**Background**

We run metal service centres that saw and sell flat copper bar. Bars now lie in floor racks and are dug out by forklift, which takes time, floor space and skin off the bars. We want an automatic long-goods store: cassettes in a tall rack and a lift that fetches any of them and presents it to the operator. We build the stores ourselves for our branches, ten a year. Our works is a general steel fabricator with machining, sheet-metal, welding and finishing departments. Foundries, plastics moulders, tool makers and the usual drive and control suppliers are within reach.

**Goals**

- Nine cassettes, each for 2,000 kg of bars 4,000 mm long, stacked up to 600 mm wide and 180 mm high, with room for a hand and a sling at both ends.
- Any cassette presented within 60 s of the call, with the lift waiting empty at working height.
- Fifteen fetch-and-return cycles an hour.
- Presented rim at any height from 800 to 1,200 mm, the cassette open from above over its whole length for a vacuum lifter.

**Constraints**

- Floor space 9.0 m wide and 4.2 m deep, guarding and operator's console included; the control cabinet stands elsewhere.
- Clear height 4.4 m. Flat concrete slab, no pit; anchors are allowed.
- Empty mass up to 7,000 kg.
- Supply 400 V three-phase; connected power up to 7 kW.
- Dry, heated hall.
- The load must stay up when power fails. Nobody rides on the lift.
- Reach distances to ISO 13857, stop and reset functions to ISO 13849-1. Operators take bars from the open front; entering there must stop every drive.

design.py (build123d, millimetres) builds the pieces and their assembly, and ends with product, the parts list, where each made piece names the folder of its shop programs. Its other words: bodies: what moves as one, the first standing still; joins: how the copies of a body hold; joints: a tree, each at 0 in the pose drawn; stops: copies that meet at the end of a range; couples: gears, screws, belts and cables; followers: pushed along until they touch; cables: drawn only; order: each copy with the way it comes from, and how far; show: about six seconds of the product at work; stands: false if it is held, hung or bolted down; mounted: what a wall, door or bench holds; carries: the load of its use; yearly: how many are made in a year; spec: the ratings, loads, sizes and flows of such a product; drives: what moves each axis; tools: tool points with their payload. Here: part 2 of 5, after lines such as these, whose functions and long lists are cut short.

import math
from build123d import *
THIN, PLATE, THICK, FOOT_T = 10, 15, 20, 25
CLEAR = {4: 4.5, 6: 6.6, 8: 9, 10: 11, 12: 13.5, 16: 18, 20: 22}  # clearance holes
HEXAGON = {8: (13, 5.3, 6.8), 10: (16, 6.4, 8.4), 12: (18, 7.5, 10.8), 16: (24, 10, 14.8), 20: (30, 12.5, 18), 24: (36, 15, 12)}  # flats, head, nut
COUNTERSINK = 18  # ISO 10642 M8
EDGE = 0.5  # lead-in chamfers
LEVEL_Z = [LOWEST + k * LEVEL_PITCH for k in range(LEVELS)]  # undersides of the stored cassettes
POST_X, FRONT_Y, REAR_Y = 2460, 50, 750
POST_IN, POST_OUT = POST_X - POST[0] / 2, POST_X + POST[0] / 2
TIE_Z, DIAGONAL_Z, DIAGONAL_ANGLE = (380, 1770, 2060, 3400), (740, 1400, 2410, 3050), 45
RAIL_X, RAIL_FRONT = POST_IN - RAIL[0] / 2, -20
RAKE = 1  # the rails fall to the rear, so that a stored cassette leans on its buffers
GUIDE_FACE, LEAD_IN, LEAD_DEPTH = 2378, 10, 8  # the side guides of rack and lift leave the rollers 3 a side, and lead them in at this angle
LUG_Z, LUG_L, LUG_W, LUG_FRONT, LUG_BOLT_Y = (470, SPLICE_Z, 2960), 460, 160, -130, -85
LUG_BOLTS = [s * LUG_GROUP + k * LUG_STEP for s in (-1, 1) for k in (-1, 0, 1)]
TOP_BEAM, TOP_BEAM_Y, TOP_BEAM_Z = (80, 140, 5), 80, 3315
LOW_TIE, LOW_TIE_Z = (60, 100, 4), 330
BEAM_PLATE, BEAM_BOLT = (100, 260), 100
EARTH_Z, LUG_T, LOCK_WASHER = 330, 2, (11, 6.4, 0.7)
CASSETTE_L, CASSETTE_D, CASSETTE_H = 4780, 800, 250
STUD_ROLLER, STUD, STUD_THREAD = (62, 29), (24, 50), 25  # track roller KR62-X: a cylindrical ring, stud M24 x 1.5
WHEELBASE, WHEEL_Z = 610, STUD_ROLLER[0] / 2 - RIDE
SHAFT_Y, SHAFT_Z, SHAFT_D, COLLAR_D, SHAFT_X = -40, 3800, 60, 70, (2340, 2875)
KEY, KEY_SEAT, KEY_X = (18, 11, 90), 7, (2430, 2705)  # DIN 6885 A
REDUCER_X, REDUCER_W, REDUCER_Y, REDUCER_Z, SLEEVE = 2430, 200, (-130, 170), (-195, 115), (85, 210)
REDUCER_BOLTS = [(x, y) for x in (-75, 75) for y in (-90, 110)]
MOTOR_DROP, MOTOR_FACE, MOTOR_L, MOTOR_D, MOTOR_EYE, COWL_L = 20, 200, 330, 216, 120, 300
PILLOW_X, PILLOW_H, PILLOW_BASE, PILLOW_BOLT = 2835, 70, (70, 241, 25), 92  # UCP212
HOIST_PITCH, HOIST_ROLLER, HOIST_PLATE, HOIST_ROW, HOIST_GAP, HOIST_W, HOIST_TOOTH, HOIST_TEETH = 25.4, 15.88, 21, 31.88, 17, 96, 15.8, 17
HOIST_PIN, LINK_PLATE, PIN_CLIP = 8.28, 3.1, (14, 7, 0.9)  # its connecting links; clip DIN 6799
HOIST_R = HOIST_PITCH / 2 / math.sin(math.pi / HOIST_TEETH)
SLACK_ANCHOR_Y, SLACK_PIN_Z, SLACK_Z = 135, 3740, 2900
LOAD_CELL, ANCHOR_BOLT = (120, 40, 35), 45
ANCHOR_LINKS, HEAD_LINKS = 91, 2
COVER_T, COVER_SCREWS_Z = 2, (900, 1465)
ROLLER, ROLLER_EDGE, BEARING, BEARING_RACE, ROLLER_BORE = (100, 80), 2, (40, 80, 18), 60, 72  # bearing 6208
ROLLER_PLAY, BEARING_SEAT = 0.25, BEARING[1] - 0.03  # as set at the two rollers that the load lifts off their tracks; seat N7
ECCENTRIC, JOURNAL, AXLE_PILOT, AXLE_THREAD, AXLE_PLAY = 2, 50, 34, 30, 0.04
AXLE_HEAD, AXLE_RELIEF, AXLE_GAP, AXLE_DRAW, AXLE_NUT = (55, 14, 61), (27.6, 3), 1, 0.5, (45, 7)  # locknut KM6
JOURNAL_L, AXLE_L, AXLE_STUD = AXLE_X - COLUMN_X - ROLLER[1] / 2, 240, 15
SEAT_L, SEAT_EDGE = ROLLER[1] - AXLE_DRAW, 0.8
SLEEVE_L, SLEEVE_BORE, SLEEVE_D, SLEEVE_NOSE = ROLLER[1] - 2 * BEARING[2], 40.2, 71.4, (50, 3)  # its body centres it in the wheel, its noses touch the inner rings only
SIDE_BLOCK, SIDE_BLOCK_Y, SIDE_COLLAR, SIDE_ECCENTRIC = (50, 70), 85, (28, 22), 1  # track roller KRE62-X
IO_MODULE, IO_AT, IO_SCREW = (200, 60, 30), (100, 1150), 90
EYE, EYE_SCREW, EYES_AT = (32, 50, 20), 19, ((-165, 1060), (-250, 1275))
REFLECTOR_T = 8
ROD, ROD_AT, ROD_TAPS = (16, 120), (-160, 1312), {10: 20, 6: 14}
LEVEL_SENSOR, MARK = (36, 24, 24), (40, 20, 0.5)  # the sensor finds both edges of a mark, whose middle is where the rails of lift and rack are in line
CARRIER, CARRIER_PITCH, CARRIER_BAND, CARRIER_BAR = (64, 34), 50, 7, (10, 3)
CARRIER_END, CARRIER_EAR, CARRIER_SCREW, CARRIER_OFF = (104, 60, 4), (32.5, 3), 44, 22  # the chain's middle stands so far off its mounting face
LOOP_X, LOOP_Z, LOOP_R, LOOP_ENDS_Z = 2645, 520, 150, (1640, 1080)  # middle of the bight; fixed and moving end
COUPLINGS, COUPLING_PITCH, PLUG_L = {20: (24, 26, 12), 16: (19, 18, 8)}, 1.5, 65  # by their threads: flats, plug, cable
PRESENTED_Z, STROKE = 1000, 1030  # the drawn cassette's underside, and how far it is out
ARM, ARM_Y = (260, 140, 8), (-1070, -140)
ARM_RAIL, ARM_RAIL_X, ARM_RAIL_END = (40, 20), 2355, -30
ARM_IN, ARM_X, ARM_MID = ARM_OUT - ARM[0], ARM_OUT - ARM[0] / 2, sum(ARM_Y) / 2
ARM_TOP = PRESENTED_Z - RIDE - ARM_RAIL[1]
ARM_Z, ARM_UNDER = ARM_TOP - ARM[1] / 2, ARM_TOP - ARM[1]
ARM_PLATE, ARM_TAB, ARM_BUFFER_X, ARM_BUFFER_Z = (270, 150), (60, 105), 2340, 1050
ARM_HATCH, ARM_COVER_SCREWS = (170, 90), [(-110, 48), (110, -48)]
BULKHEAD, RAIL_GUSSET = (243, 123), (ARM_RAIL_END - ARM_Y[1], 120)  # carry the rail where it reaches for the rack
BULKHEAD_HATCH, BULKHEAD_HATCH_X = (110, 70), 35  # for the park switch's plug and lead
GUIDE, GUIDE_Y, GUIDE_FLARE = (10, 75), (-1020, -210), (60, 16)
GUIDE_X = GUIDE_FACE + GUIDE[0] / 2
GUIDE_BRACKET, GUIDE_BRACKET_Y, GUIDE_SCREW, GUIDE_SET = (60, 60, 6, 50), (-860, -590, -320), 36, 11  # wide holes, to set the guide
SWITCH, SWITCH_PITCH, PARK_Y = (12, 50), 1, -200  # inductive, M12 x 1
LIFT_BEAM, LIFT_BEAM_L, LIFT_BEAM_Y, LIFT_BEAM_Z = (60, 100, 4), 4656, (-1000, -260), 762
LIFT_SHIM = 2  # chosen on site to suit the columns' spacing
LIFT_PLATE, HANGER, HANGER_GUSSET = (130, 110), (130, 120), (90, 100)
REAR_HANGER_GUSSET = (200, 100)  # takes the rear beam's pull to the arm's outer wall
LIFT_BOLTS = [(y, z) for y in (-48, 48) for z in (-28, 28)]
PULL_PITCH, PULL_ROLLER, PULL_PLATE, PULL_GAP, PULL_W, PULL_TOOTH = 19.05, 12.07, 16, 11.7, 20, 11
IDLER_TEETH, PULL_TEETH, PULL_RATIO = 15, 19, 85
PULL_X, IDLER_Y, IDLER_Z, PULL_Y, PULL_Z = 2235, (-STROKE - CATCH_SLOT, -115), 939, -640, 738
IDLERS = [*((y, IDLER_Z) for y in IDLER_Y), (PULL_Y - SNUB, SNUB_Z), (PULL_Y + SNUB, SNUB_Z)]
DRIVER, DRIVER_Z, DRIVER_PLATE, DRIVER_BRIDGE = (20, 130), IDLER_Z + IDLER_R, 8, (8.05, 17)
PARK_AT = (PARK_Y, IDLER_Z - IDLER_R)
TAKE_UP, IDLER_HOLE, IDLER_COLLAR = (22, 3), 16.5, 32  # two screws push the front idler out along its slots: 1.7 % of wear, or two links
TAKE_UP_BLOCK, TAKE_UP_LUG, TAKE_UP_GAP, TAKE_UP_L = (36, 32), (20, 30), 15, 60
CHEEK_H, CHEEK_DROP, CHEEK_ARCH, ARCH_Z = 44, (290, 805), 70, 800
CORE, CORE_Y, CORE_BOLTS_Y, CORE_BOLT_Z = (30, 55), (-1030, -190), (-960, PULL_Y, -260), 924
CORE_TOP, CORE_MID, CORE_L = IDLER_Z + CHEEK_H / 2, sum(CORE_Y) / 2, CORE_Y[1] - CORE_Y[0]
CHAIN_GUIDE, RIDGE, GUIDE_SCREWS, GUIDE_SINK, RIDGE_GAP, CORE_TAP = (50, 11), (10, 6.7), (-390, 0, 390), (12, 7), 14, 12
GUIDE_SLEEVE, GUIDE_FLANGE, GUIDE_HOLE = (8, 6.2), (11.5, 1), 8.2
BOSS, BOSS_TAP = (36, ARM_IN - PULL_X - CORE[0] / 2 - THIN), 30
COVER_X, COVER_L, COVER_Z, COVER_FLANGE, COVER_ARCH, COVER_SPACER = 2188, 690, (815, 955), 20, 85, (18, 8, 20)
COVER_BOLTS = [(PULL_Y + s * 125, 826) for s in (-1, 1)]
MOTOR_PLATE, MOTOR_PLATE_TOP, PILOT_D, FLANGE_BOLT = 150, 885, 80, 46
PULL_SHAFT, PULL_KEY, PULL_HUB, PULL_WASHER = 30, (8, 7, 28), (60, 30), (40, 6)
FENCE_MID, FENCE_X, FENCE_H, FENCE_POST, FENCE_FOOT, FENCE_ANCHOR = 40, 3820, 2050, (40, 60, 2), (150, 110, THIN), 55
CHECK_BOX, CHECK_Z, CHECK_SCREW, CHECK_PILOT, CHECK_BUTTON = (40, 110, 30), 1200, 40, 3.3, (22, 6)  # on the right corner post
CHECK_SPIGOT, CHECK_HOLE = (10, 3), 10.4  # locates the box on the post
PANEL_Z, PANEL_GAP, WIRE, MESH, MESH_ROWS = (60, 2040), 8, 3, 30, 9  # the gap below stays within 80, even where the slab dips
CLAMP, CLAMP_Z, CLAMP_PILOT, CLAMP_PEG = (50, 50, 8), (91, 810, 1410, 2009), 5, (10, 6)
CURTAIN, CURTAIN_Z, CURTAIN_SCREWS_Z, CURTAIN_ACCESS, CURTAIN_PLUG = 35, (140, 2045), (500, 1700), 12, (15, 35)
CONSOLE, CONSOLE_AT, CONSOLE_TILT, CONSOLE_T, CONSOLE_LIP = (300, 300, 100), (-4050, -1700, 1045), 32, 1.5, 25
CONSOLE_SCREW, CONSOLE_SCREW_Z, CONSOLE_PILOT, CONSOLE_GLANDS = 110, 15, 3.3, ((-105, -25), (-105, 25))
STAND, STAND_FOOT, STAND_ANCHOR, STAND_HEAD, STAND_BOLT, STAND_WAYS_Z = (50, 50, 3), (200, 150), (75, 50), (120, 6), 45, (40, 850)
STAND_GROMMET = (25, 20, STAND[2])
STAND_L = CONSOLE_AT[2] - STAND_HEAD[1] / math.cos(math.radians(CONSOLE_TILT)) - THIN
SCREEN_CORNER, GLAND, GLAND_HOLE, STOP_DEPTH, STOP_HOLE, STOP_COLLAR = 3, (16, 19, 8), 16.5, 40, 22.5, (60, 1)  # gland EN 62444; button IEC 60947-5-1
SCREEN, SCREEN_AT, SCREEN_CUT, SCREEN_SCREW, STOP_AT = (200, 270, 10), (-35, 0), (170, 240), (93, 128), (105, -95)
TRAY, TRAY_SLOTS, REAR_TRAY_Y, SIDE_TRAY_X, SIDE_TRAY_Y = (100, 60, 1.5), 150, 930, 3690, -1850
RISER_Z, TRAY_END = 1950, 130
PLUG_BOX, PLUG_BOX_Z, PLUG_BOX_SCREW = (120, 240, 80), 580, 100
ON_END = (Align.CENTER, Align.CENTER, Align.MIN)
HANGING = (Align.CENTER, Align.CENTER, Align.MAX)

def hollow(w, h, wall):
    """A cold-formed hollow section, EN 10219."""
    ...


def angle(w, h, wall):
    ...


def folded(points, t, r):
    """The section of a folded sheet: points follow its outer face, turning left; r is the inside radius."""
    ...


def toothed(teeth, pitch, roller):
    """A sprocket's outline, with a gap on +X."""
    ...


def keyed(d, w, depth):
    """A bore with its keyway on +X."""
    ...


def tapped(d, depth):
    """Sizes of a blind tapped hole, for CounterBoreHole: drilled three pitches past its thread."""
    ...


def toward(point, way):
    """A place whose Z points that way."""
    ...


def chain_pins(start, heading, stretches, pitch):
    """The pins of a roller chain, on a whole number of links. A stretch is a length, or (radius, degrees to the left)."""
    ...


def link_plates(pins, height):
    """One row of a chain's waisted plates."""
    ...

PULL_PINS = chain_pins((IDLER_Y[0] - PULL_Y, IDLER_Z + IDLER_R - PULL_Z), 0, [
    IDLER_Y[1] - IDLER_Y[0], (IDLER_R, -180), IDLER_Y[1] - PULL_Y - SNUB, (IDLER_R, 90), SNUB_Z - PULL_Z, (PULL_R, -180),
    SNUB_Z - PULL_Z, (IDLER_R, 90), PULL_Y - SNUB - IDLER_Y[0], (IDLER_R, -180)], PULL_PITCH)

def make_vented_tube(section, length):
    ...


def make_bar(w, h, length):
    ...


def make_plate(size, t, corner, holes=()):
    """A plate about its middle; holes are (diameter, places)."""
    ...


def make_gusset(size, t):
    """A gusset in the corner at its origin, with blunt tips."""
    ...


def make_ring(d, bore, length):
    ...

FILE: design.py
def make_axle():
    """It hangs under its head at Z = 0. The journal lies in the outer cheek and the pilot in the boss; the nut draws the bearings against the boss."""
    journal, seat, pilot = ((d - AXLE_PLAY) / 2 for d in (JOURNAL, BEARING[0], AXLE_PILOT))
    thread, (neck, relief), shoulder = AXLE_THREAD / 2, AXLE_RELIEF, AXLE_STUD - AXLE_L
    with BuildPart() as axle:
        with BuildSketch(Plane.XZ):
            Polygon((0, -AXLE_L), (thread - 1.5, -AXLE_L), (thread, 1.5 - AXLE_L), (thread, shoulder - relief), (neck / 2, shoulder - relief), (neck / 2, shoulder),
                    (pilot - 1, shoulder), (pilot, shoulder + 1), (pilot, -JOURNAL_L), (journal - EDGE, -JOURNAL_L), (journal, EDGE - JOURNAL_L), (journal, 0),
                    (AXLE_HEAD[2] / 2, 0), (AXLE_HEAD[2] / 2, AXLE_HEAD[1]), (0, AXLE_HEAD[1]), align=None)
        revolve(axis=Axis.Z)
        with BuildSketch(Plane.XZ):
            with Locations((ECCENTRIC, -JOURNAL_L)):
                Polygon((0, -SEAT_L), (seat - SEAT_EDGE, -SEAT_L), (seat, SEAT_EDGE - SEAT_L), (seat, 0), (0, 0), align=None)
        revolve(axis=Axis((ECCENTRIC, 0, 0), (0, 0, 1)))
        with BuildSketch():
            Circle(AXLE_HEAD[2])
            RegularPolygon(AXLE_HEAD[0] / 2, 6, major_radius=False, mode=Mode.SUBTRACT)
        extrude(amount=AXLE_HEAD[1], mode=Mode.SUBTRACT)
    return axle.part


def make_bearing_sleeve():
    r, bore, nose, half = SLEEVE_D / 2, SLEEVE_BORE / 2, SLEEVE_NOSE[0] / 2, SLEEVE_L / 2
    step = half - SLEEVE_NOSE[1]
    with BuildPart() as sleeve:
        with BuildSketch(Plane.XZ):
            Polygon((bore, 0), (r, 0), (r, step - EDGE), (r - EDGE, step), (nose, step), (nose, half), (bore + EDGE, half), (bore, half - EDGE), align=None)
            mirror(about=Plane.XZ)
        revolve(axis=Axis.Z)
    return sleeve.part


def make_sensor_rod():
    with BuildPart() as rod:
        Cylinder(ROD[0] / 2, ROD[1], align=ON_END)
        with Locations(toward((0, 0, 0), (0, 0, -1))):
            CounterBoreHole(**tapped(10, ROD_TAPS[10]))
        with Locations((0, 0, ROD[1])):
            CounterBoreHole(**tapped(6, ROD_TAPS[6]))
    return rod.part


# ================================================================ arms and lift beams
def make_right_arm():
    """Along Z, which points to the front; X is outboard."""
    with BuildPart() as arm:
        extrude(hollow(*ARM), (ARM_Y[1] - ARM_Y[0]) / 2, both=True)
        with Locations(*[toward((GUIDE_X + GUIDE[0] / 2 + GUIDE_SCREW - ARM_X, ARM[1] / 2, ARM_MID - y), (0, 1, 0)) for y in GUIDE_BRACKET_Y]):
            Hole(8 / 2, ARM[2] + 1)
        with Locations(toward((-ARM[0] / 2, PARK_AT[1] - ARM_Z, ARM_MID - PARK_AT[0]), (-1, 0, 0))):
            Hole(SWITCH[0] / 2, ARM[2] + 1)
    return arm.part


def make_left_arm():
    with BuildPart() as arm:
        add(mirror(make_right_arm(), Plane.YZ, mode=Mode.PRIVATE))
    return arm.part


def make_arm_plate():
    """Frames the arm's tip; its tab carries the front stop."""
    with BuildPart() as plate:
        with BuildSketch():
            RectangleRounded(*ARM_PLATE, 18)
            with Locations((ARM_BUFFER_X - ARM_X, 0)):
                RectangleRounded(ARM_TAB[0], ARM_TAB[1] + ARM_PLATE[1] / 2, 5, align=(Align.CENTER, Align.MIN))
            RectangleRounded(*ARM_HATCH, 15, mode=Mode.SUBTRACT)
            with Locations((ARM_BUFFER_X - ARM_X, ARM_BUFFER_Z - ARM_Z)):
                Circle(10 / 2, mode=Mode.SUBTRACT)
            with Locations(*ARM_COVER_SCREWS):
                Circle(6 / 2, mode=Mode.SUBTRACT)
        extrude(amount=PLATE / 2, both=True)
    return plate.part


def make_arm_cover():
    return make_plate(ARM_PLATE, COVER_T, 18, [(CLEAR[6], ARM_COVER_SCREWS)])


def make_bulkhead():
    """Welded all round in the arm's rear end, it keeps the tube square."""
    with BuildPart() as bulkhead:
        with BuildSketch():
            RectangleRounded(*BULKHEAD, 10)
            with Locations((BULKHEAD_HATCH_X, 0)):
                RectangleRounded(*BULKHEAD_HATCH, 20, mode=Mode.SUBTRACT)
        extrude(amount=THIN / 2, both=True)
    return bulkhead.part


def make_rail_gusset():
    return make_gusset(RAIL_GUSSET, THIN)


def make_arm_rail():
    return make_bar(*ARM_RAIL, ARM_RAIL_END - ARM_Y[0])


OUT_SWITCH_AT = (CASSETTE_D / 2 - WHEELBASE / 2 - STROKE - 15, ARM_TOP + GUIDE[1] / 2)  # looks at the face of a drawn cassette's front roller


def make_side_guide():
    """Along X from the bend of its lead-in, which flares toward the rack; the rollers pass its upper face."""
    (t, height), (flare, radius) = GUIDE, GUIDE_FLARE
    with BuildPart() as guide:
        Box(GUIDE_Y[1] - GUIDE_Y[0], height, t, align=(Align.MIN, Align.CENTER, Align.MIN))
        revolve(guide.faces().sort_by(Axis.X)[0], Axis((0, 0, -radius), (0, -1, 0)), LEAD_IN)
        extrude(guide.faces().sort_by(Axis.X)[0], flare)
        with Locations((GUIDE_Y[1] - OUT_SWITCH_AT[0], 0, t)):
            Hole(SWITCH[0] / 2)
        with Locations(*[(GUIDE_Y[1] - y, 0, t) for y in GUIDE_BRACKET_Y]):
            CounterSinkHole(CLEAR[8] / 2, COUNTERSINK / 2, counter_sink_angle=90)
    return guide.part


def make_guide_bracket():
    with BuildPart() as bracket:
        extrude(angle(*GUIDE_BRACKET[:3]), GUIDE_BRACKET[3] / 2, both=True)
        with Locations(toward((GUIDE_SCREW, 0, 0), (0, -1, 0))):
            Hole(GUIDE_SET / 2, GUIDE_BRACKET[2] + 1)
        with Locations(toward((0, GUIDE[1] / 2, 0), (-1, 0, 0))):
            Hole(8 / 2, GUIDE_BRACKET[2] + 1)
    return bracket.part


def make_lift_beam():
    return make_vented_tube(LIFT_BEAM, LIFT_BEAM_L)


def make_lift_beam_plate():
    return make_plate(LIFT_PLATE, THIN, 5, [(CLEAR[12], LIFT_BOLTS)])


def make_lift_shim():
    return make_plate(LIFT_PLATE, LIFT_SHIM, 5, [(CLEAR[12], LIFT_BOLTS)])


HANGER_Z = ARM_UNDER - HANGER[1] / 2


def make_hanger():
    return make_plate(HANGER, THIN, 5, [(CLEAR[12], [(y, z + LIFT_BEAM_Z - HANGER_Z) for y, z in LIFT_BOLTS])])


def make_hanger_gusset():
    return make_gusset(HANGER_GUSSET, THIN)


def make_rear_hanger_gusset():
    return make_gusset(REAR_HANGER_GUSSET, THIN)


# ================================================================ extractor
def make_chain_cheek():
    """About the drive sprocket's axis. The driver's stubs pass round its rear end."""
    out, back = TAKE_UP
    with BuildPart() as cheek:
        with BuildSketch():
            with Locations((-PULL_Y, -PULL_Z)):
                with Locations(((sum(IDLER_Y) - out) / 2, IDLER_Z)):
                    SlotCenterToCenter(IDLER_Y[1] - IDLER_Y[0] + out, CHEEK_H)
                with Locations((CORE_MID, CORE_TOP - CORE[1])):
                    RectangleRounded(CORE_L, CORE[1] - CHEEK_H / 2, 5, align=(Align.CENTER, Align.MIN))
                with Locations((PULL_Y, CHEEK_DROP[1])):
                    RectangleRounded(CHEEK_DROP[0], IDLER_Z - CHEEK_DROP[1], 10, align=(Align.CENTER, Align.MIN))
                with Locations((PULL_Y, ARCH_Z)):
                    Circle(CHEEK_ARCH, mode=Mode.SUBTRACT)
                with Locations((IDLER_Y[0] + (back - out) / 2, IDLER_Z)):
                    SlotCenterToCenter(out + back, IDLER_HOLE, mode=Mode.SUBTRACT)
                with Locations(*IDLERS[1:]):
                    Circle(IDLER_HOLE / 2, mode=Mode.SUBTRACT)
                with Locations(*[(y, CORE_BOLT_Z) for y in CORE_BOLTS_Y]):
                    Circle(CLEAR[12] / 2, mode=Mode.SUBTRACT)
        extrude(amount=THIN / 2, both=True)
    return cheek.part


def make_take_up_block():
    with BuildPart() as block:
        Box(*TAKE_UP_BLOCK, PLATE)
        Hole(IDLER_HOLE / 2)
    return block.part


def make_take_up_lug():
    with BuildPart() as lug:
        Box(*TAKE_UP_LUG, PLATE)
        Hole(8 / 2)
    return lug.part


def make_chain_core():
    """Lies between the cheeks, along Y, with its top at Z = 0."""
    with BuildPart() as core:
        Box(CORE[0], CORE_L, CORE[1], align=HANGING)
        with Locations(*[toward((0, y - CORE_MID, CORE_BOLT_Z - CORE_TOP), (1, 0, 0)) for y in CORE_BOLTS_Y]):
            Hole(CLEAR[12] / 2)
        with Locations(*[(0, y) for y in GUIDE_SCREWS]):
            CounterBoreHole(**tapped(6, CORE_TAP))
    return core.part


def make_chain_guide():
    """The chain's rollers run on its ridge."""
    with BuildPart() as guide:
        Box(CORE_L, *CHAIN_GUIDE, align=ON_END)
        with Locations((0, 0, CHAIN_GUIDE[1])):
            Box(CORE_L, *RIDGE, align=ON_END)
        with Locations(*[(x, 0, CHAIN_GUIDE[1]) for x in GUIDE_SCREWS]):
            Box(RIDGE_GAP, *RIDGE, align=ON_END, mode=Mode.SUBTRACT)
            CounterBoreHole(GUIDE_HOLE / 2, GUIDE_SINK[0] / 2, CHAIN_GUIDE[1] - GUIDE_SINK[1], CHAIN_GUIDE[1])
    return guide.part


def make_boss():
    with BuildPart() as boss:
        Cylinder(BOSS[0] / 2, BOSS[1], align=HANGING)
        CounterBoreHole(**tapped(12, BOSS_TAP))
    return boss.part


def make_chain_cover():
    """Its face lies on Z = 0, and its ends and its top are folded to +Z, toward the arm."""
    half, (low, high), bend = COVER_L / 2, COVER_Z, 2 * COVER_T
    with BuildPart() as cover:
        extrude(Plane.XZ.offset(-low) * folded([(-half, COVER_FLANGE), (-half, 0), (half, 0), (half, COVER_FLANGE)], COVER_T, COVER_T), high - bend - low, dir=(0, 1, 0))
        extrude(Plane.YZ * folded([(low, 0), (high, 0), (high, COVER_FLANGE)], COVER_T, COVER_T), half - bend, both=True)
        with Locations((0, ARCH_Z)):
            Hole(COVER_ARCH)
        with Locations(*[(y - PULL_Y, z) for y, z in COVER_BOLTS]):
            Hole(CLEAR[8] / 2)
    return cover.part


def make_cover_spacer():
    return make_ring(*COVER_SPACER)


FLANGE_BOLTS = [(x * FLANGE_BOLT, y * FLANGE_BOLT) for x in (-1, 1) for y in (-1, 1)]


def make_motor_plate():
    with BuildPart() as plate:
        with BuildSketch():
            with Locations((0, -MOTOR_PLATE / 2)):
                RectangleRounded(MOTOR_PLATE, MOTOR_PLATE_TOP - PULL_Z + MOTOR_PLATE / 2, 20, align=(Align.CENTER, Align.MIN))
            Circle(PILOT_D / 2 + 0.15, mode=Mode.SUBTRACT)
            with Locations(*FLANGE_BOLTS):
                Circle(CLEAR[8] / 2, mode=Mode.SUBTRACT)
        extrude(amount=THIN / 2, both=True)
    return plate.part


def make_sprocket_washer():
    return make_ring(PULL_WASHER[0], CLEAR[10], PULL_WASHER[1])


# ================================================================ fence and console
def make_fence_post():
    with BuildPart() as post:
        extrude(hollow(*FENCE_POST), FENCE_H - FENCE_FOOT[2])
        with Locations(*[toward((FENCE_POST[0] / 2, 0, z - FENCE_FOOT[2]), (1, 0, 0)) for z in CLAMP_Z]):
            Hole(CLAMP_PILOT / 2, FENCE_POST[2] + 1)
    return post.part


def make_curtain_post():
    with BuildPart() as post:
        add(make_fence_post())
        with Locations(*[toward((FENCE_POST[0] / 2, 0, z - FENCE_FOOT[2]), (1, 0, 0)) for z in CURTAIN_SCREWS_Z]):
            CounterBoreHole(CLEAR[6] / 2, CURTAIN_ACCESS / 2, FENCE_POST[2] + 1)
    return post.part


def make_corner_post():
    """Drilled through both narrow faces for the rear run's clamps, so that one piece serves either corner"""
    with BuildPart() as post:
        add(make_fence_post())
        with Locations(*[toward((0, 0, z - FENCE_FOOT[2]), (0, 1, 0)) for z in CLAMP_Z]):
            Hole(CLAMP_PILOT / 2)
        with Locations(*[toward((-FENCE_POST[0] / 2, 0, CHECK_Z + s * CHECK_SCREW - FENCE_FOOT[2]), (-1, 0, 0)) for s in (-1, 1)]):
            Hole(CHECK_PILOT / 2, FENCE_POST[2] + 1)
        with Locations(toward((-FENCE_POST[0] / 2, 0, CHECK_Z - FENCE_FOOT[2]), (-1, 0, 0))):
            Hole(CHECK_HOLE / 2, FENCE_POST[2] + 1)
    return post.part


def make_fence_foot():
    return make_plate(FENCE_FOOT[:2], FENCE_FOOT[2], 8, [(CLEAR[10], [(-FENCE_ANCHOR, 0), (FENCE_ANCHOR, 0)])])


STAND_ANCHORS = [(x * STAND_ANCHOR[0], y * STAND_ANCHOR[1]) for x in (-1, 1) for y in (-1, 1)]
STAND_BOLTS = [(x * STAND_BOLT, y * STAND_BOLT) for x in (-1, 1) for y in (-1, 1)]
SCREEN_SCREWS = [(SCREEN_AT[0] + x * SCREEN_SCREW[0], SCREEN_AT[1] + y * SCREEN_SCREW[1]) for x in (-1, 1) for y in (-1, 1)]


def make_stand():
    with BuildPart() as stand:
        extrude(hollow(*STAND), STAND_L + STAND[0])
        split(bisect_by=Plane(Pos(0, 0, STAND_L) * Rot(0, -CONSOLE_TILT, 0)), keep=Keep.BOTTOM)
        with Locations(*[toward((s * STAND[0] / 2, 0, z - THIN), (s, 0, 0)) for s, z in zip((1, -1), STAND_WAYS_Z)]):
            Hole(STAND_GROMMET[0] / 2, STAND[2] + 1)
    return stand.part


def make_stand_foot():
    return make_plate(STAND_FOOT, THIN, 20, [(CLEAR[10], STAND_ANCHORS)])


def make_stand_head():
    return make_plate((STAND_HEAD[0], STAND_HEAD[0]), STAND_HEAD[1], 8, [(6, STAND_BOLTS)])


def make_console_shell():
    """Its face lies on Z = 0 and its four sides are folded to +Z."""
    half, flat = CONSOLE[0] / 2, CONSOLE[0] / 2 - 2 * CONSOLE_T
    section = folded([(-half, CONSOLE[2]), (-half, 0), (half, 0), (half, CONSOLE[2])], CONSOLE_T, CONSOLE_T)
    with BuildPart() as shell:
        extrude(Plane.XZ * section, flat, both=True)
        extrude(Plane.YZ * section, flat, both=True)
        with BuildSketch():
            with Locations(SCREEN_AT):
                RectangleRounded(*SCREEN_CUT, SCREEN_CORNER)
            with Locations(*SCREEN_SCREWS):
                Circle(CLEAR[4] / 2)
            with Locations((STOP_AT[0], -STOP_AT[1])):
                Circle(STOP_HOLE / 2)
        extrude(amount=CONSOLE_T, mode=Mode.SUBTRACT)
        with Locations(*[toward((s * CONSOLE_SCREW, 0, CONSOLE[2] - CONSOLE_SCREW_Z), (0, 1, 0)) for s in (-1, 1)]):
            Hole(CLEAR[4] / 2)
    return shell.part


def make_console_floor():
    half = CONSOLE[1] / 2 - CONSOLE_T
    with BuildPart() as floor:
        extrude(Plane.YZ * folded([(-half, CONSOLE_LIP), (-half, 0), (half, 0), (half, CONSOLE_LIP)], CONSOLE_T, CONSOLE_T), half - 0.5, both=True)
        with Locations(*STAND_BOLTS):
            Hole(CLEAR[6] / 2)
        with Locations(*CONSOLE_GLANDS):
            Hole(GLAND_HOLE / 2)
        with Locations(*[toward((s * CONSOLE_SCREW, 0, CONSOLE_SCREW_Z), (0, 1, 0)) for s in (-1, 1)]):
            Hole(CONSOLE_PILOT / 2)
    return floor.part


# ================================================================ bought: hoist drive
def make_hoist_reducer():
    """About the output axis, which runs along X."""
    (front, back), (foot, top), half = REDUCER_Y, REDUCER_Z, REDUCER_W / 2
    dome, neck, wall, face = 105, 45, 12, front + 12
    covers, pocket = [(-10, -115, 38), (-78, -142, 22)], (100, -115)  # of the middle shafts; beside the rear foot bolt
    with BuildSketch(Plane.YZ) as outline:
        Circle(dome)
        Polygon((face, foot), (back, foot), (back, neck), (0, neck), (0, dome), (face, dome), align=None)
    with BuildPart() as case:
        extrude(outline.sketch, half - 15, both=True)
        extrude(offset(outline.sketch, -wall, mode=Mode.PRIVATE), half - 35, both=True, mode=Mode.SUBTRACT)
        with Locations((0, (front + back) / 2, foot)):
            Box(REDUCER_W, back - front, 35, align=ON_END)
        with Locations(*[(s * (half - 14), front + 10, foot) for s in (-1, 1)]):  # the foot rails of the other mounting position
            Box(28, 20, top - foot, align=ON_END)
        with Locations(*[(0, face, z) for z in range(foot + 65, top - 20, 30)]):
            Box(REDUCER_W - 56, 12, 6)
        with Locations(*[(s * (half - 15), 110, z) for s in (-1, 1) for z in (-45, -15, 15)]):
            Box(16, 90, 8)
        with BuildSketch(Plane.YZ.offset(half - 20), Plane.YZ.offset(-half)):
            Circle(68)
            for y, z, r in covers:
                with Locations((y, z)):
                    Circle(r)
            with Locations(pocket):
                RectangleRounded(90, 100, 10)
        extrude(amount=20)
        for s in (-1, 1):
            with Locations((s * half, *pocket)):
                Box(16, 62, 62, mode=Mode.SUBTRACT)
            for y, z, r in covers:
                with Locations(toward((s * half, y, z), (s, 0, 0))):
                    Hole(r - 8, 4)
        with Locations(*[toward((s * (half - 14), front, z), (0, -1, 0)) for s in (-1, 1) for z in (foot + 75, top - 25)]):
            Hole(7, 16)
        with Locations(toward((0, back - 10, -MOTOR_DROP), (0, 1, 0))):
            Cylinder(MOTOR_D / 2, MOTOR_FACE - back + 10, align=ON_END)
        with Locations((0, -20, dome)):  # breather
            Cylinder(9, 14, align=ON_END)
        with Locations(Rot(0, 90, 0)):
            Hole(SLEEVE[0] / 2 + 0.05)
        with Locations(toward((0, MOTOR_FACE, -MOTOR_DROP), (0, 1, 0))):
            Hole(25, 70)
        with Locations(*[toward((x, y, foot), (0, 0, -1)) for x, y in REDUCER_BOLTS]):
            Hole(16 / 2, 30)
    return case.part


def make_hoist_sleeve():
    """The hollow output shaft with its bevel wheel; the teeth aren't drawn."""
    with BuildPart() as sleeve:
        Cylinder(SLEEVE[0] / 2, SLEEVE[1])
        with Locations((0, 0, 25)):
            Cone(84, 90, 20, align=ON_END)
        extrude(keyed(SHAFT_D, KEY[0], 4.4), SLEEVE[1] / 2, both=True, mode=Mode.SUBTRACT)
    return sleeve.part


def make_hoist_motor():
    """Along Z from its flange, with the terminal box on +X."""
    with BuildPart() as motor:
        Cylinder(MOTOR_D / 2, 40, align=ON_END)
        with BuildSketch():
            Circle(MOTOR_D / 2 - 14)
            with PolarLocations(MOTOR_D / 2 - 9, 24):
                Rectangle(16, 5)
        extrude(amount=MOTOR_L - 30)
        with Locations((0, 0, MOTOR_L - 30)):
            Cylinder(MOTOR_D / 2, 30, align=ON_END)
        with Locations((MOTOR_D / 2 + 20, 0, 140)):
            Box(90, 120, 140)
        with Locations((0, 0, 50)):
            Cylinder(55.5, 230, align=ON_END, mode=Mode.SUBTRACT)
        Hole(15.05)
    return motor.part


def make_lifting_eye():
    """DIN 580 M12; its stud in the motor isn't drawn."""
    with BuildPart() as eye:
        Cone(15, 10, 10, align=ON_END)
        with Locations(Pos(0, 0, 28) * Rot(0, 90, 0)):
            Torus(21, 6)
    return eye.part


def make_hoist_rotor():
    """Pinion, rotor and fan."""
    pinion = 50 - MOTOR_FACE
    with BuildPart() as rotor:
        with BuildSketch(Plane.XZ):
            Polygon((0, pinion), (24, pinion), (24, pinion + 35), (15, pinion + 35), (15, 60), (55, 60), (55, 270), (15, 270),
                    (15, MOTOR_L + 85), (90, MOTOR_L + 85), (90, MOTOR_L + 89), (15, MOTOR_L + 89), (15, MOTOR_L + 175), (0, MOTOR_L + 175), align=None)
        revolve(axis=Axis.Z)
        with BuildSketch(Plane.XY.offset(MOTOR_L + 89)):
            with PolarLocations(57, 8):
                Rectangle(64, 3)
        extrude(amount=28)
    return rotor.part


def make_hoist_brake():
    return make_ring(160, 30.1, 70)


def make_hoist_encoder():
    with BuildPart() as encoder:
        Cylinder(32, 138, align=ON_END)
        Cylinder(15.05, 45, align=ON_END, mode=Mode.SUBTRACT)
    return encoder.part


def make_hoist_cowl():
    r = MOTOR_D / 2
    with BuildPart() as cowl:
        Cylinder(r + 2, COWL_L, align=ON_END)
        fillet(cowl.edges().sort_by(Axis.Z)[-1], 25)
        with BuildPart(mode=Mode.SUBTRACT) as room:
            Cylinder(r, COWL_L - 2, align=ON_END)
            fillet(room.edges().sort_by(Axis.Z)[-1], 23)
        with Locations((0, 0, COWL_L)):
            with PolarLocations(60, 12):
                Box(40, 14, 10, mode=Mode.SUBTRACT)
        with Locations((0, 0, 170)):
            with PolarLocations(r, 4, 45):
                Box(20, 45, 60, mode=Mode.SUBTRACT)
    return cowl.part

def make_pillow_block():
    """About the shaft's axis, which runs along X."""
    with BuildPart() as housing:
        with BuildSketch(Plane.XY.offset(-PILLOW_H)):
            RectangleRounded(*PILLOW_BASE[:2], 15)
        extrude(amount=PILLOW_BASE[2])
        with BuildSketch(Plane.YZ):
            Circle(68)
            Polygon((-72, -50), (72, -50), (60, 0), (-60, 0), align=None)
        extrude(amount=22, both=True)
        with Locations(Rot(0, 90, 0)):
            Hole(38.05)
        with GridLocations(0, 2 * PILLOW_BOLT, 1, 2):
            Hole(10)
    return housing.part


PILLOW_SET, HUB_SET, HUB = 32, 55, (100, 30)  # where the set screws stand; the head sprocket's hub


def make_pillow_insert():
    with BuildPart() as ring:
        with Locations((0, 0, -25)):
            Cylinder(38, 65, align=ON_END)
        Hole(SHAFT_D / 2)
        with Locations(toward((38, 0, PILLOW_SET), (1, 0, 0))):
            Hole(10 / 2, 12)
    return ring.part


def make_triplex():
    with BuildPart() as wheel:
        Cylinder(56, ROLLER[1])
        for k in (-1, 0, 1):
            extrude(Pos(0, 0, k * HOIST_ROW) * toothed(HOIST_TEETH, HOIST_PITCH, HOIST_ROLLER), HOIST_TOOTH / 2, both=True)
    return wheel.part


def make_head_sprocket():
    with BuildPart() as sprocket:
        add(make_triplex())
        Cylinder(HUB[0] / 2, ROLLER[1] / 2 + HUB[1], align=ON_END)
        extrude(keyed(SHAFT_D, KEY[0], 4.4), ROLLER[1], both=True, mode=Mode.SUBTRACT)
        with Locations(toward((-HUB[0] / 2, 0, HUB_SET), (-1, 0, 0))):
            Hole(10 / 2, 24)
    return sprocket.part


def make_carriage_sprocket():
    with BuildPart() as sprocket:
        add(make_triplex())
        Hole(ROLLER_BORE / 2)
        with Locations(*[(0, 0, s * (ROLLER[1] - BEARING[2]) / 2) for s in (-1, 1)]):
            Cylinder(BEARING_SEAT / 2, BEARING[2], mode=Mode.SUBTRACT)
    return sprocket.part


def make_triplex_chain(pins, rollers):
    """It ends in a connecting link. In the other links the inner and outer plates are drawn as one"""
    plates, link = link_plates(pins[:-1], HOIST_PLATE), link_plates(pins[-2:], HOIST_PLATE)
    edge, half = HOIST_ROW + HOIST_GAP / 2, HOIST_W / 2
    with BuildPart() as chain:
        for s in (-1, 1):
            for row, start, end in ((plates, HOIST_GAP / 2, HOIST_ROW - HOIST_GAP / 2), (plates, edge, half),
                                    (link, HOIST_ROW / 2 - LINK_PLATE, HOIST_ROW / 2 + LINK_PLATE), (link, half - LINK_PLATE, half)):
                extrude(Pos(0, 0, s * start) * row, end - start, dir=(0, 0, s))
        with Locations(*rollers):
            Cylinder(HOIST_ROLLER / 2, 2 * edge + 2)
        with Locations(pins[-1]):
            Hole(HOIST_PIN / 2 + 0.05)
    return chain.part


def make_anchor_strand():
    """The strand that hangs still from the head."""
    pins = [Vector(0, (k - ANCHOR_LINKS) * HOIST_PITCH) for k in range(ANCHOR_LINKS + 1)]
    return make_triplex_chain(pins, pins[:-1])


def make_head_strand():
    """The chain over the head sprocket, and its slack loop inside the column. The rollers on the teeth aren't drawn"""
    lead = HEAD_LINKS * HOIST_PITCH
    pins = chain_pins((-HOIST_R, -lead), 90, [lead, (HOIST_R, -180), SHAFT_Z - SLACK_Z, ((SLACK_ANCHOR_Y - SHAFT_Y - HOIST_R) / 2, 180), SLACK_PIN_Z - SLACK_Z], HOIST_PITCH)
    return make_triplex_chain(pins, [p for p in pins[:-1] if p.length > HOIST_R + HOIST_ROLLER + 1])


def make_anchor_pin():
    """The connecting link's hardened pin. Its head bears at Z = 0."""
    r, groove, width = HOIST_PIN / 2, PIN_CLIP[1] / 2, PIN_CLIP[2] + 0.05
    tip = -HOIST_W - width - 2.5
    with BuildPart() as pin:
        with BuildSketch(Plane.XZ):
            Polygon((0, tip), (r - EDGE, tip), (r, tip + EDGE), (r, -HOIST_W - width), (groove, -HOIST_W - width), (groove, -HOIST_W), (r, -HOIST_W),
                    (r, 0), (6, 0), (6, 2), (0, 2), align=None)
        revolve(axis=Axis.Z)
    return pin.part


def make_clip(d, groove, t):
    """Open toward +X."""
    with BuildPart() as clip:
        with BuildSketch():
            Circle(d / 2)
            Circle(groove / 2, mode=Mode.SUBTRACT)
            Rectangle(d, 0.84 * groove, align=(Align.MIN, Align.CENTER), mode=Mode.SUBTRACT)
        extrude(amount=t)
    return clip.part


def make_load_cell():
    """A beam that is bolted down at both ends and takes the anchor's stud in its middle."""
    length, width, height = LOAD_CELL
    with BuildPart() as cell:
        Box(*LOAD_CELL, align=ON_END)
        Box(2 * ANCHOR_BOLT - 26, width, 4, mode=Mode.SUBTRACT)
        Hole(20 / 2)
        with GridLocations(2 * ANCHOR_BOLT, 0, 2, 1):
            Hole(CLEAR[12] / 2)
        with Locations(*[toward((x, s * width / 2, height / 2), (0, s, 0)) for x in (-24, 24) for s in (-1, 1)]):  # gauge pockets
            Hole(9, 4)
    return cell.part


def make_key(w, h, length):
    with BuildPart() as key:
        with BuildSketch(Plane.YZ):
            SlotOverall(length, w, rotation=90)
        extrude(amount=h)
    return key.part


# ================================================================ bought: extractor drive
PULL_SHOULDER = PULL_X + PULL_HUB[1] - ARM_IN
PULL_KEY_Z = PULL_SHOULDER - 17


def make_extractor_gearbox():
    """Along Z from its flange."""
    with BuildPart() as case:
        with BuildSketch():
            RectangleRounded(120, 120, 12)
            with Locations(*FLANGE_BOLTS):
                Circle(8 / 2, mode=Mode.SUBTRACT)
        extrude(amount=15)
        Cylinder(PILOT_D / 2, THIN, align=HANGING)
        Cylinder(55, 110, align=ON_END)
        with Locations((0, 0, 20)):
            Cylinder(45, 80, align=ON_END, mode=Mode.SUBTRACT)
            Cylinder(17.55, 40, align=HANGING, mode=Mode.SUBTRACT)
        Hole(8.05)
    return case.part


def make_extractor_shaft():
    """The output shaft with its planet carrier; the gears aren't drawn."""
    tip = PULL_SHOULDER - 34
    with BuildPart() as shaft:
        with BuildSketch(Plane.XZ):
            Polygon((5, tip), (PULL_SHAFT / 2, tip), (PULL_SHAFT / 2, PULL_SHOULDER), (17.5, PULL_SHOULDER), (17.5, 21), (44, 21), (44, 80),
                    (8.3, 80), (8.3, 60), (0, 60), (0, tip + 24), (5, tip + 24), align=None)
        revolve(axis=Axis.Z)
        with Locations((PULL_SHAFT / 2 - 4, 0, PULL_KEY_Z)):
            add(make_key(*PULL_KEY), mode=Mode.SUBTRACT)
    return shaft.part


def make_extractor_motor():
    with BuildPart() as motor:
        with BuildSketch(Plane.XY.offset(110)) as section:
            Rectangle(100, 100)
            chamfer(section.vertices(), 14)
        extrude(amount=180)
        with Locations((-65, 0, 200)):
            Box(30, 56, 80)
            Cylinder(13, 80, align=ON_END)
        with Locations((0, 0, 120)):
            Cylinder(27.5, 90, align=ON_END, mode=Mode.SUBTRACT)
            Cylinder(8.05, 200, mode=Mode.SUBTRACT)
        with Locations((0, 0, 215)):
            Cylinder(42, 70, align=ON_END, mode=Mode.SUBTRACT)
    return motor.part


def make_extractor_rotor():
    with BuildPart() as rotor:
        with Locations((0, 0, 61)):
            Cylinder(8, 210, align=ON_END)
        with Locations((0, 0, 125)):
            Cylinder(27, 80, align=ON_END)
    return rotor.part


def make_extractor_brake():
    return make_ring(80, 16.1, 30)


def make_extractor_encoder():
    return make_ring(50, 16.1, 30)


def make_drive_sprocket():
    with BuildPart() as sprocket:
        extrude(toothed(PULL_TEETH, PULL_PITCH, PULL_ROLLER), PULL_TOOTH / 2, both=True)
        Cylinder(PULL_HUB[0] / 2, PULL_HUB[1], align=ON_END)
        extrude(keyed(PULL_SHAFT, PULL_KEY[0], 3.3), PULL_HUB[1], both=True, mode=Mode.SUBTRACT)
    return sprocket.part


def make_idler():
    with BuildPart() as idler:
        extrude(toothed(IDLER_TEETH, PULL_PITCH, PULL_ROLLER), PULL_TOOTH / 2, both=True)
        Hole(12.05)
    return idler.part


def make_idler_hub():
    with BuildPart() as hub:
        Cylinder(12, CORE[0])
        with Locations(*[toward((0, 0, s * (PULL_TOOTH / 2 + 1)), (0, 0, s)) for s in (-1, 1)]):
            Cylinder(IDLER_COLLAR / 2, (CORE[0] - PULL_TOOTH) / 2 - 1, align=ON_END)
        Hole(16.1 / 2)
    return hub.part


def make_extractor_chain():
    plates = link_plates(PULL_PINS, PULL_PLATE)
    with BuildPart() as chain:
        for z in (-PULL_W / 2, PULL_GAP / 2):
            extrude(Pos(0, 0, z) * plates, (PULL_W - PULL_GAP) / 2, dir=(0, 0, 1))
        with Locations(*PULL_PINS[:-1]):
            Cylinder(PULL_ROLLER / 2, PULL_GAP + 2)
    return chain.part


def make_driver():
    """Two side plates on two pins of the chain, bridged outside its loop. The stubs lie along Z, and the second pin toward +X."""
    inside = PULL_W + 0.2
    with BuildPart() as driver:
        with BuildSketch():
            with Locations((PULL_PITCH / 2, 0)):
                SlotCenterToCenter(PULL_PITCH, DRIVER[0])
                Rectangle(PULL_PITCH + DRIVER[0] / 2, DRIVER_BRIDGE[1], align=(Align.CENTER, Align.MIN))
        extrude(amount=inside / 2 + DRIVER_PLATE, both=True)
        Cylinder(DRIVER[0] / 2 - 0.1, DRIVER[1])
        with Locations((PULL_PITCH, 0)):
            Cylinder(4, inside + 2 * DRIVER_PLATE + 3)
        with Locations((0, DRIVER_BRIDGE[0])):
            Box(4 * PULL_PITCH, 2 * DRIVER[0], inside, align=(Align.CENTER, Align.MAX, Align.CENTER), mode=Mode.SUBTRACT)
    return driver.part


# ================================================================ bought: rollers, buffers, sensors, guarding
def make_stud_roller():
    """Its collar bears at Z = 0 and its stud points to -Z. The ring turns on needles, but is drawn in one with the stud"""
    with BuildPart() as roller:
        with Locations((0, 0, 1)):
            Cylinder(STUD_ROLLER[0] / 2, STUD_ROLLER[1], align=ON_END)
        chamfer(roller.edges().filter_by(GeomType.CIRCLE), 1)
        Cylinder(22, 1, align=ON_END)
        Cylinder(STUD[0] / 2, STUD[1], align=HANGING)
        with BuildSketch(Plane.XY.offset(STUD_ROLLER[1] + 1)):
            RegularPolygon(7, 6, major_radius=False)
        extrude(amount=-8, mode=Mode.SUBTRACT)
    return roller.part


def make_eccentric_roller():
    """Turned in its block, the eccentric collar sets it to the track."""
    with BuildPart() as roller:
        add(make_stud_roller())
        with Locations((-SIDE_ECCENTRIC, 0)):
            Cylinder(SIDE_COLLAR[0] / 2 - 0.02, SIDE_COLLAR[1], align=HANGING)
    return roller.part


def make_buffer(d, h):
    with BuildPart() as buffer:
        Cylinder(d / 2, h, align=ON_END)
        fillet(buffer.edges().sort_by(Axis.Z)[-1], 5)
        Cylinder(10 / 2, THIN, align=HANGING)
    return buffer.part


def make_grommet(d, bore, length):
    """The ribs that hold it in its hole aren't drawn"""
    with BuildPart() as grommet:
        Cylinder(d / 2 + 3, 3, align=ON_END)
        Cylinder(d / 2, length, align=HANGING)
        Hole(bore / 2)
    return grommet.part


def make_switch():
    """Its sensing face is at Z = 0."""
    with BuildPart() as switch:
        Cylinder(SWITCH[0] / 2, SWITCH[1], align=ON_END)
    return switch.part


def make_eye():
    with BuildPart() as eye:
        with BuildSketch():
            RectangleRounded(*EYE[:2], 4)
            with GridLocations(0, 2 * EYE_SCREW, 1, 2):
                Circle(CLEAR[4] / 2, mode=Mode.SUBTRACT)
        extrude(amount=EYE[2])
        Cylinder(9, EYE[2] + 3, align=ON_END)
    return eye.part


def make_reflector():
    with BuildPart() as reflector:
        with BuildSketch():
            RectangleRounded(*EYE[:2], 4)
            with GridLocations(0, 2 * EYE_SCREW, 1, 2):
                Circle(CLEAR[4] / 2, mode=Mode.SUBTRACT)
        extrude(amount=REFLECTOR_T)
        with Locations((0, 0, REFLECTOR_T)):
            Box(EYE[0] - 6, EYE[0] - 6, 1, mode=Mode.SUBTRACT)
    return reflector.part


def make_level_mark():
    return make_bar(*MARK)


def make_level_sensor():
    with BuildPart() as sensor:
        with BuildSketch():
            RectangleRounded(*LEVEL_SENSOR[:2], 4)
            Circle(CLEAR[6] / 2, mode=Mode.SUBTRACT)
        extrude(amount=LEVEL_SENSOR[2])
    return sensor.part


def make_io_module():
    with BuildPart() as module:
        with BuildSketch():
            RectangleRounded(*IO_MODULE[:2], 8)
            with GridLocations(2 * IO_SCREW, 0, 2, 1):
                Circle(CLEAR[6] / 2, mode=Mode.SUBTRACT)
        extrude(amount=IO_MODULE[2])
        with GridLocations(36, 30, 4, 2):  # M12 sockets
            Cylinder(7, IO_MODULE[2] + 10, align=ON_END)
    return module.part


def make_plug_box():
    with BuildPart() as box:
        with BuildSketch():
            RectangleRounded(*PLUG_BOX[:2], 10)
        extrude(amount=PLUG_BOX[2])
        with Locations((-PLUG_BOX[0] / 2, 0, PLUG_BOX[2] / 2)):
            with GridLocations(0, 72, 1, 3):  # coded heavy-duty sockets for the cabinet's leads
                Box(28, 60, 43, align=(Align.MAX, Align.CENTER, Align.CENTER))
        with GridLocations(0, 2 * PLUG_BOX_SCREW, 1, 2):
            Hole(CLEAR[6] / 2)
    return box.part


def make_coupling(d):
    """A bulkhead socket, with its thread toward -Z, and its angled plug, whose cable leaves along +X. The two are drawn as one"""
    flats, plug, _ = COUPLINGS[d]
    with BuildPart() as coupling:
        add(make_hexagon(flats, 5))
        Cylinder(d / 2, THICK, align=HANGING)
        Cylinder(d / 2, CARRIER_OFF, align=ON_END)
        with BuildSketch(Plane.XZ):
            with Locations((0, CARRIER_OFF)):
                Polygon((-plug / 2, 0), (PLUG_L, 0), (PLUG_L, plug / 2 - 4), (PLUG_L - 15, plug / 2), (-plug / 2, plug / 2), align=None)
        revolve(axis=Axis((0, 0, CARRIER_OFF), (1, 0, 0)))
    return coupling.part


def make_carrier_end():
    """About the energy chain's last pivot, which lies along Z; it is screwed on toward +X."""
    (width, length, t), (inside, ear) = CARRIER_END, CARRIER_EAR
    with BuildPart() as end:
        with Locations((CARRIER_OFF, 0, 0)):
            Box(t, length, width, align=(Align.MAX, Align.CENTER, Align.CENTER))
        with BuildSketch(Plane.XY.offset(inside), Plane.XY.offset(-inside - ear)):
            Circle(CARRIER[1] / 2)
            Rectangle(CARRIER_OFF, CARRIER[1], align=(Align.MIN, Align.CENTER))
        extrude(amount=ear)
        with Locations(*[toward((0, 0, s * CARRIER_SCREW), (1, 0, 0)) for s in (-1, 1)]):
            Hole(CLEAR[6] / 2)
    return end.part


def make_energy_chain():
    """About the middle of its bight, with its fixed end."""
    (width, height), (fixed, moving) = CARRIER, (z - LOOP_Z for z in LOOP_ENDS_Z)
    pins = chain_pins((LOOP_R, fixed), -90, [fixed, (LOOP_R, -180), moving], CARRIER_PITCH)
    links = [Location((a + b) / 2, math.degrees(math.atan2((b - a).Y, (b - a).X))) for a, b in zip(pins, pins[1:])]
    with BuildSketch() as band:
        with Locations(*links):
            Rectangle(CARRIER_PITCH - 12, height - 2)
        with Locations(*pins):
            Circle(height / 2)
    with BuildPart() as chain:
        for s in (-1, 1):
            extrude(Pos(0, 0, s * width / 2) * band.sketch, CARRIER_BAND, dir=(0, 0, -s))
        with Locations(*links):
            with GridLocations(0, height - 2 - CARRIER_BAR[1], 1, 2):
                Box(*CARRIER_BAR, width - 2 * CARRIER_BAND)
        with Locations(pins[0]):
            add(make_carrier_end())
            with Locations(*[(0, 0, s * width / 2) for s in (-1, 1)]):
                Cylinder(8, 2 * CARRIER_EAR[1])
    return chain.part


def make_tray(length):
    """Along X, with its floor on Z = 0."""
    w, h, t = TRAY
    with BuildPart() as tray:
        Box(length, w, h, align=ON_END)
        with Locations((0, 0, t)):
            Box(length, w - 2 * t, h, align=ON_END, mode=Mode.SUBTRACT)
        with BuildSketch(Plane.XZ):
            with Locations((0, h / 2)):
                with GridLocations(TRAY_SLOTS, 0, length // TRAY_SLOTS, 1):
                    Rectangle(45, 30)
                with GridLocations(TRAY_SLOTS, 24, length // TRAY_SLOTS - 1, 2):
                    Rectangle(55, 8)
        extrude(amount=w, both=True, mode=Mode.SUBTRACT)
        with GridLocations(length - 2 * TRAY_END, 0, 2, 1):
            Hole(CLEAR[6] / 2)
    return tray.part


def make_mesh_panel(span):
    """Welded wire mesh, drawn with square wires in one plane"""
    w, h = span - 2 * PANEL_GAP, PANEL_Z[1] - PANEL_Z[0]
    columns = round(w / MESH)
    step = ((w - WIRE) / columns, (h - 2 * WIRE) / MESH_ROWS)
    opening = Wire.make_rect(step[0] - WIRE, step[1] - 2 * WIRE)
    mesh = Face(Wire.make_rect(w, h), [at * opening for at in GridLocations(*step, columns, MESH_ROWS)])
    with BuildPart() as panel:
        extrude(mesh, WIRE, dir=(0, 0, 1))
    return panel.part


def make_mesh_clamp():
    with BuildPart() as clamp:
        with BuildSketch(Plane.XY.offset(WIRE)):
            RectangleRounded(*CLAMP[:2], 6)
        extrude(amount=CLAMP[2])
        Box(2 * PANEL_GAP - 1, CLAMP[1], WIRE, align=ON_END)
        with GridLocations(2 * (PANEL_GAP + CLAMP_PEG[0]), CLAMP[1] - CLAMP_PEG[1], 2, 2):  # pegs in the meshes
            Box(*CLAMP_PEG, WIRE, align=ON_END)
        Hole(7 / 2)
    return clamp.part


def make_post_cap():
    with BuildPart() as cap:
        with BuildSketch():
            RectangleRounded(*FENCE_POST[:2], 2 * FENCE_POST[2])
        extrude(amount=4)
        with BuildSketch():
            RectangleRounded(FENCE_POST[0] - 2 * FENCE_POST[2], FENCE_POST[1] - 2 * FENCE_POST[2], FENCE_POST[2])
        extrude(amount=-15)
        chamfer(cap.edges().group_by(Axis.Z)[0], EDGE)
    return cap.part


def make_lamp_base():
    with BuildPart() as base:
        add(make_post_cap())
        with Locations((0, 0, 4)):
            Cone(24, 35, 30, align=ON_END)
        with Locations((0, 0, 34)):
            Cylinder(35, 66, align=ON_END)
    return base.part


def make_lamp_lens():
    with BuildPart() as lens:
        Cylinder(35, 200, align=ON_END)
        chamfer(lens.edges().sort_by(Axis.Z)[-1], 4)
    return lens.part


def make_light_curtain():
    """Upright, with its back on X = 0 and its window toward -X."""
    with BuildPart() as curtain:
        with BuildSketch():
            RectangleRounded(CURTAIN, CURTAIN, 4, align=(Align.MAX, Align.CENTER))
            with Locations((-CURTAIN, 0)):
                Rectangle(4, 18, mode=Mode.SUBTRACT)
        extrude(amount=CURTAIN_Z[1] - CURTAIN_Z[0])
        with Locations((-CURTAIN / 2, 0)):
            Cylinder(CURTAIN_PLUG[0] / 2, CURTAIN_PLUG[1], align=HANGING)
        with Locations(*[toward((0, 0, z - CURTAIN_Z[0]), (1, 0, 0)) for z in CURTAIN_SCREWS_Z]):
            Hole(6 / 2, 14)
    return curtain.part


def make_touch_panel():
    with BuildPart() as panel:
        with BuildSketch():
            RectangleRounded(*SCREEN[:2], 6)
        extrude(amount=SCREEN[2])
        with Locations((0, 0, SCREEN[2])):
            Box(SCREEN[0] - 40, SCREEN[1] - 40, 2, mode=Mode.SUBTRACT)
        with BuildSketch():
            RectangleRounded(SCREEN_CUT[0] - 2, SCREEN_CUT[1] - 2, 3)
        extrude(amount=-45)
        with Locations(*[toward((x - SCREEN_AT[0], y - SCREEN_AT[1], 0), (0, 0, -1)) for x, y in SCREEN_SCREWS]):
            Hole(4 / 2, 8)
    return panel.part


def make_stop_button():
    with BuildPart() as button:
        with BuildSketch(Plane.XZ):
            Polygon((0, -STOP_DEPTH), (10, -STOP_DEPTH), (10, -15), (11, -15), (11, 0), (16, 0), (16, 10), (12, 12), (12, 20), (20, 26), (20, 36), (12, 41), (0, 42), align=None)
        revolve(axis=Axis.Z)
    return button.part


def make_check_button():
    """A slim box with its back on Z = 0 and its plug toward -Y"""
    with BuildPart() as box:
        with BuildSketch():
            RectangleRounded(*CHECK_BOX[:2], 4)
        extrude(amount=CHECK_BOX[2])
        Cylinder(CHECK_SPIGOT[0] / 2, CHECK_SPIGOT[1], align=HANGING)
        chamfer(box.edges().sort_by(Axis.Z)[0], EDGE)
        with GridLocations(0, 2 * CHECK_SCREW, 1, 2):
            Hole(CLEAR[4] / 2)
        with Locations((0, 0, CHECK_BOX[2])):
            Cylinder(CHECK_BUTTON[0] / 2, CHECK_BUTTON[1], align=ON_END)
        with Locations(toward((0, -CHECK_BOX[1] / 2, CHECK_BOX[2] / 2), (0, -1, 0))):
            Cylinder(CURTAIN_PLUG[0] / 2, CURTAIN_PLUG[1], align=ON_END)
    return box.part


def make_guide_sleeve():
    """Takes the screw's pull off the plastic."""
    with BuildPart() as sleeve:
        Cylinder(GUIDE_SLEEVE[0] / 2, GUIDE_SINK[1], align=HANGING)
        Cylinder(GUIDE_FLANGE[0] / 2, GUIDE_FLANGE[1], align=ON_END)
        Hole(GUIDE_SLEEVE[1] / 2)
    return sleeve.part


def make_earth_lug():
    with BuildPart() as lug:
        with BuildSketch():
            Circle(6.5)
            Rectangle(18, 8, align=(Align.MIN, Align.CENTER))
        extrude(amount=LUG_T)
        with Locations(toward((15, 0, 4.5), (1, 0, 0))):
            Cylinder(4.4, 18, align=ON_END)
        Hole(LOCK_WASHER[1] / 2)
    return lug.part


def make_gland():
    d, flats, cable = GLAND
    neck, dome = 0.4 * flats, 0.56 * flats
    with BuildPart() as gland:
        with BuildSketch():
            RegularPolygon(flats / 2, 6, major_radius=False)
        extrude(amount=3.5)
        with BuildSketch(Plane.XZ):
            Polygon((0, -8), (d / 2, -8), (d / 2, 0), (neck, 0), (neck, 5.5), (dome, 5.5), (dome, 19), (neck, 25), (0, 25), align=None)
        revolve(axis=Axis.Z)
        Hole(cable / 2 + 0.2)
    return gland.part


# ================================================================ bought: fasteners
def make_hexagon(flats, height):
    corner = flats / math.sqrt(3)
    with BuildPart() as hexagon:
        with BuildSketch():
            RegularPolygon(flats / 2, 6, major_radius=False)
        extrude(amount=height)
        with BuildSketch(Plane.XZ):
            Polygon((0, 0), (corner + 1, 0), (corner + 1, height - (corner + 2 - flats / 2) / 2), (flats / 2 - 1, height), (0, height), align=None)
        revolve(axis=Axis.Z, mode=Mode.INTERSECT)
    return hexagon.part


def make_bolt(d, length):
    with BuildPart() as bolt:
        add(make_hexagon(*HEXAGON[d][:2]))
        Cylinder(d / 2, length, align=HANGING)
    return bolt.part


def make_nut(d, flats=None, height=None):
    with BuildPart() as nut:
        add(make_hexagon(flats or HEXAGON[d][0], height or HEXAGON[d][2]))
        Hole(d / 2)
    return nut.part


def make_lock_nut(d):
    """With a nylon ring, ISO 7040."""
    flats, _, height = HEXAGON[d]
    with BuildPart() as nut:
        add(make_hexagon(flats, height))
        Cylinder(0.44 * flats, height + 0.3 * d, align=ON_END)
        Hole(d / 2)
    return nut.part


def make_slotted_nut():
    """DIN 981."""
    with BuildPart() as nut:
        add(make_washer(AXLE_NUT[0], AXLE_THREAD, AXLE_NUT[1]))
        with PolarLocations(AXLE_NUT[0] / 2, 4):
            Box(4, 5, AXLE_NUT[1], align=ON_END, mode=Mode.SUBTRACT)
    return nut.part


def make_washer(d, bore, t):
    with BuildPart() as washer:
        Cylinder(d / 2, t, align=ON_END)
        Hole(bore / 2)
    return washer.part


def make_cap_screw(d, length):
    with BuildPart() as screw:
        Cylinder({4: 7, 6: 10, 8: 13}[d] / 2, d, align=ON_END)
        Cylinder(d / 2, length, align=HANGING)
        with BuildSketch(Plane.XY.offset(d)):
            RegularPolygon({4: 3, 6: 5, 8: 6}[d] / 2, 6, major_radius=False)
        extrude(amount=-0.55 * d, mode=Mode.SUBTRACT)
    return screw.part


def make_button_screw(d, length):
    with BuildPart() as screw:
        with BuildSketch(Plane.XZ):
            Polygon((0, -length), (d / 2, -length), (d / 2, 0), (0.875 * d, 0), (0.8 * d, 0.22 * d), (0.4 * d, 0.55 * d), (0, 0.55 * d), align=None)
        revolve(axis=Axis.Z)
        with BuildSketch(Plane.XY.offset(0.55 * d)):
            RegularPolygon(d / 3, 6, major_radius=False)
        extrude(amount=-d / 3, mode=Mode.SUBTRACT)
    return screw.part


def make_countersunk_screw(d, length):
    head = 1.12 * d
    with BuildPart() as screw:
        with BuildSketch(Plane.XZ):
            Polygon((0, -length), (d / 2, -length), (d / 2, d / 2 - head), (head, 0), (0, 0), align=None)
        revolve(axis=Axis.Z)
        with BuildSketch():
            RegularPolygon(5 / 2, 6, major_radius=False)
        extrude(amount=-3, mode=Mode.SUBTRACT)
    return screw.part


def make_tapping_screw(d, length):
    with BuildPart() as screw:
        with BuildSketch(Plane.XZ):
            Polygon((0, -length), (0.1 * d, -length), (d / 2, 0.8 * d - length), (d / 2, 0), (0.95 * d, 0), (0.95 * d, 0.48 * d), (0.62 * d, 0.83 * d), (0, 0.83 * d), align=None)
        revolve(axis=Axis.Z)
    return screw.part


def make_set_screw(d, length):
    with BuildPart() as screw:
        Cylinder(d / 2, length, align=HANGING)
        chamfer(screw.edges().filter_by(GeomType.CIRCLE), 0.6)
    return screw.part


def make_floor_anchor(d, grip):
    """Stud, washer and nut above the floor; the length that is bonded in the slab isn't drawn."""
    flats, _, height = HEXAGON[d]
    with BuildPart() as anchor:
        Cylinder(d / 2, grip + height + 0.8 * d, align=ON_END)
        with Locations((0, 0, grip)):
            Cylinder(0.93 * d, 0.15 * d, align=ON_END)
        with Locations((0, 0, grip + 0.15 * d)):
            add(make_hexagon(flats, height))
    return anchor.part


# ================================================================ where each copy stands
X, Y, Z = Vector(1, 0, 0), Vector(0, 1, 0), Vector(0, 0, 1)
SIDES = (1, -1)  # right, left


def laid(origin, x, y):
    """A place with the piece's X and Y along these ways."""
    return Plane(origin=origin, x_dir=x, z_dir=x.cross(y)).location


def side(*origin):
    return laid(origin, Y, Z)


def front(*origin):
    return laid(origin, X, Z)


def rearward(*origin):
    return laid(origin, -X, Z)


def twin(place, across="Z"):
    """The left-hand place of a piece that is symmetric across its own plane normal to that axis."""
    p = Plane(place)
    origin, x, z = (Vector(-v.X, v.Y, v.Z) for v in (p.origin, p.x_dir, p.z_dir))
    return Plane(origin=origin, x_dir=-x if across == "X" else x, z_dir=-z if across == "Z" else z).location


def pair(*places, across="Z"):
    """The right-hand copies, then the left-hand ones."""
    return [*places, *(twin(p, across) for p in places)]


def screws(*places):
    return pair(*places, across="Y")


def in_mesh(y, z, r):
    """An extractor sprocket's place, with a gap under one of the chain's rollers."""
    centre = Vector(y - PULL_Y, z - PULL_Z)
    spoke = min((p - centre for p in PULL_PINS), key=lambda v: abs(v.length - r))
    return side(PULL_X, y, z) * Rot(0, 0, math.degrees(math.atan2(spoke.Y, spoke.X)))


POST_Y, STRUT_Y = (FRONT_Y, REAR_Y), (FRONT_Y + REAR_Y) / 2
SLOPE = math.radians(DIAGONAL_ANGLE)
RAKED = Rot(-RAKE, 0, 0)
BAYS = [Pos(0, RAIL_FRONT, z + WHEEL_Z) * RAKED * Pos(0, -RAIL_FRONT, -WHEEL_Z) for z in LEVEL_Z]  # where a cassette is stored
LUG_X, LUG_Y, ANGLE_X = POST_OUT + PLATE / 2, LUG_FRONT + LUG_W / 2, POST_OUT + PLATE
LUG_HOLES = [z + dz for z in LUG_Z for dz in LUG_BOLTS]
CROSS_BEAMS = [(REAR_Y, LOW_TIE_Z), (TOP_BEAM_Y, TOP_BEAM_Z), (REAR_Y, TOP_BEAM_Z)]
BEAM_HOLES = [(y, z + s * BEAM_BOLT) for y, z in CROSS_BEAMS for s in (-1, 1)]
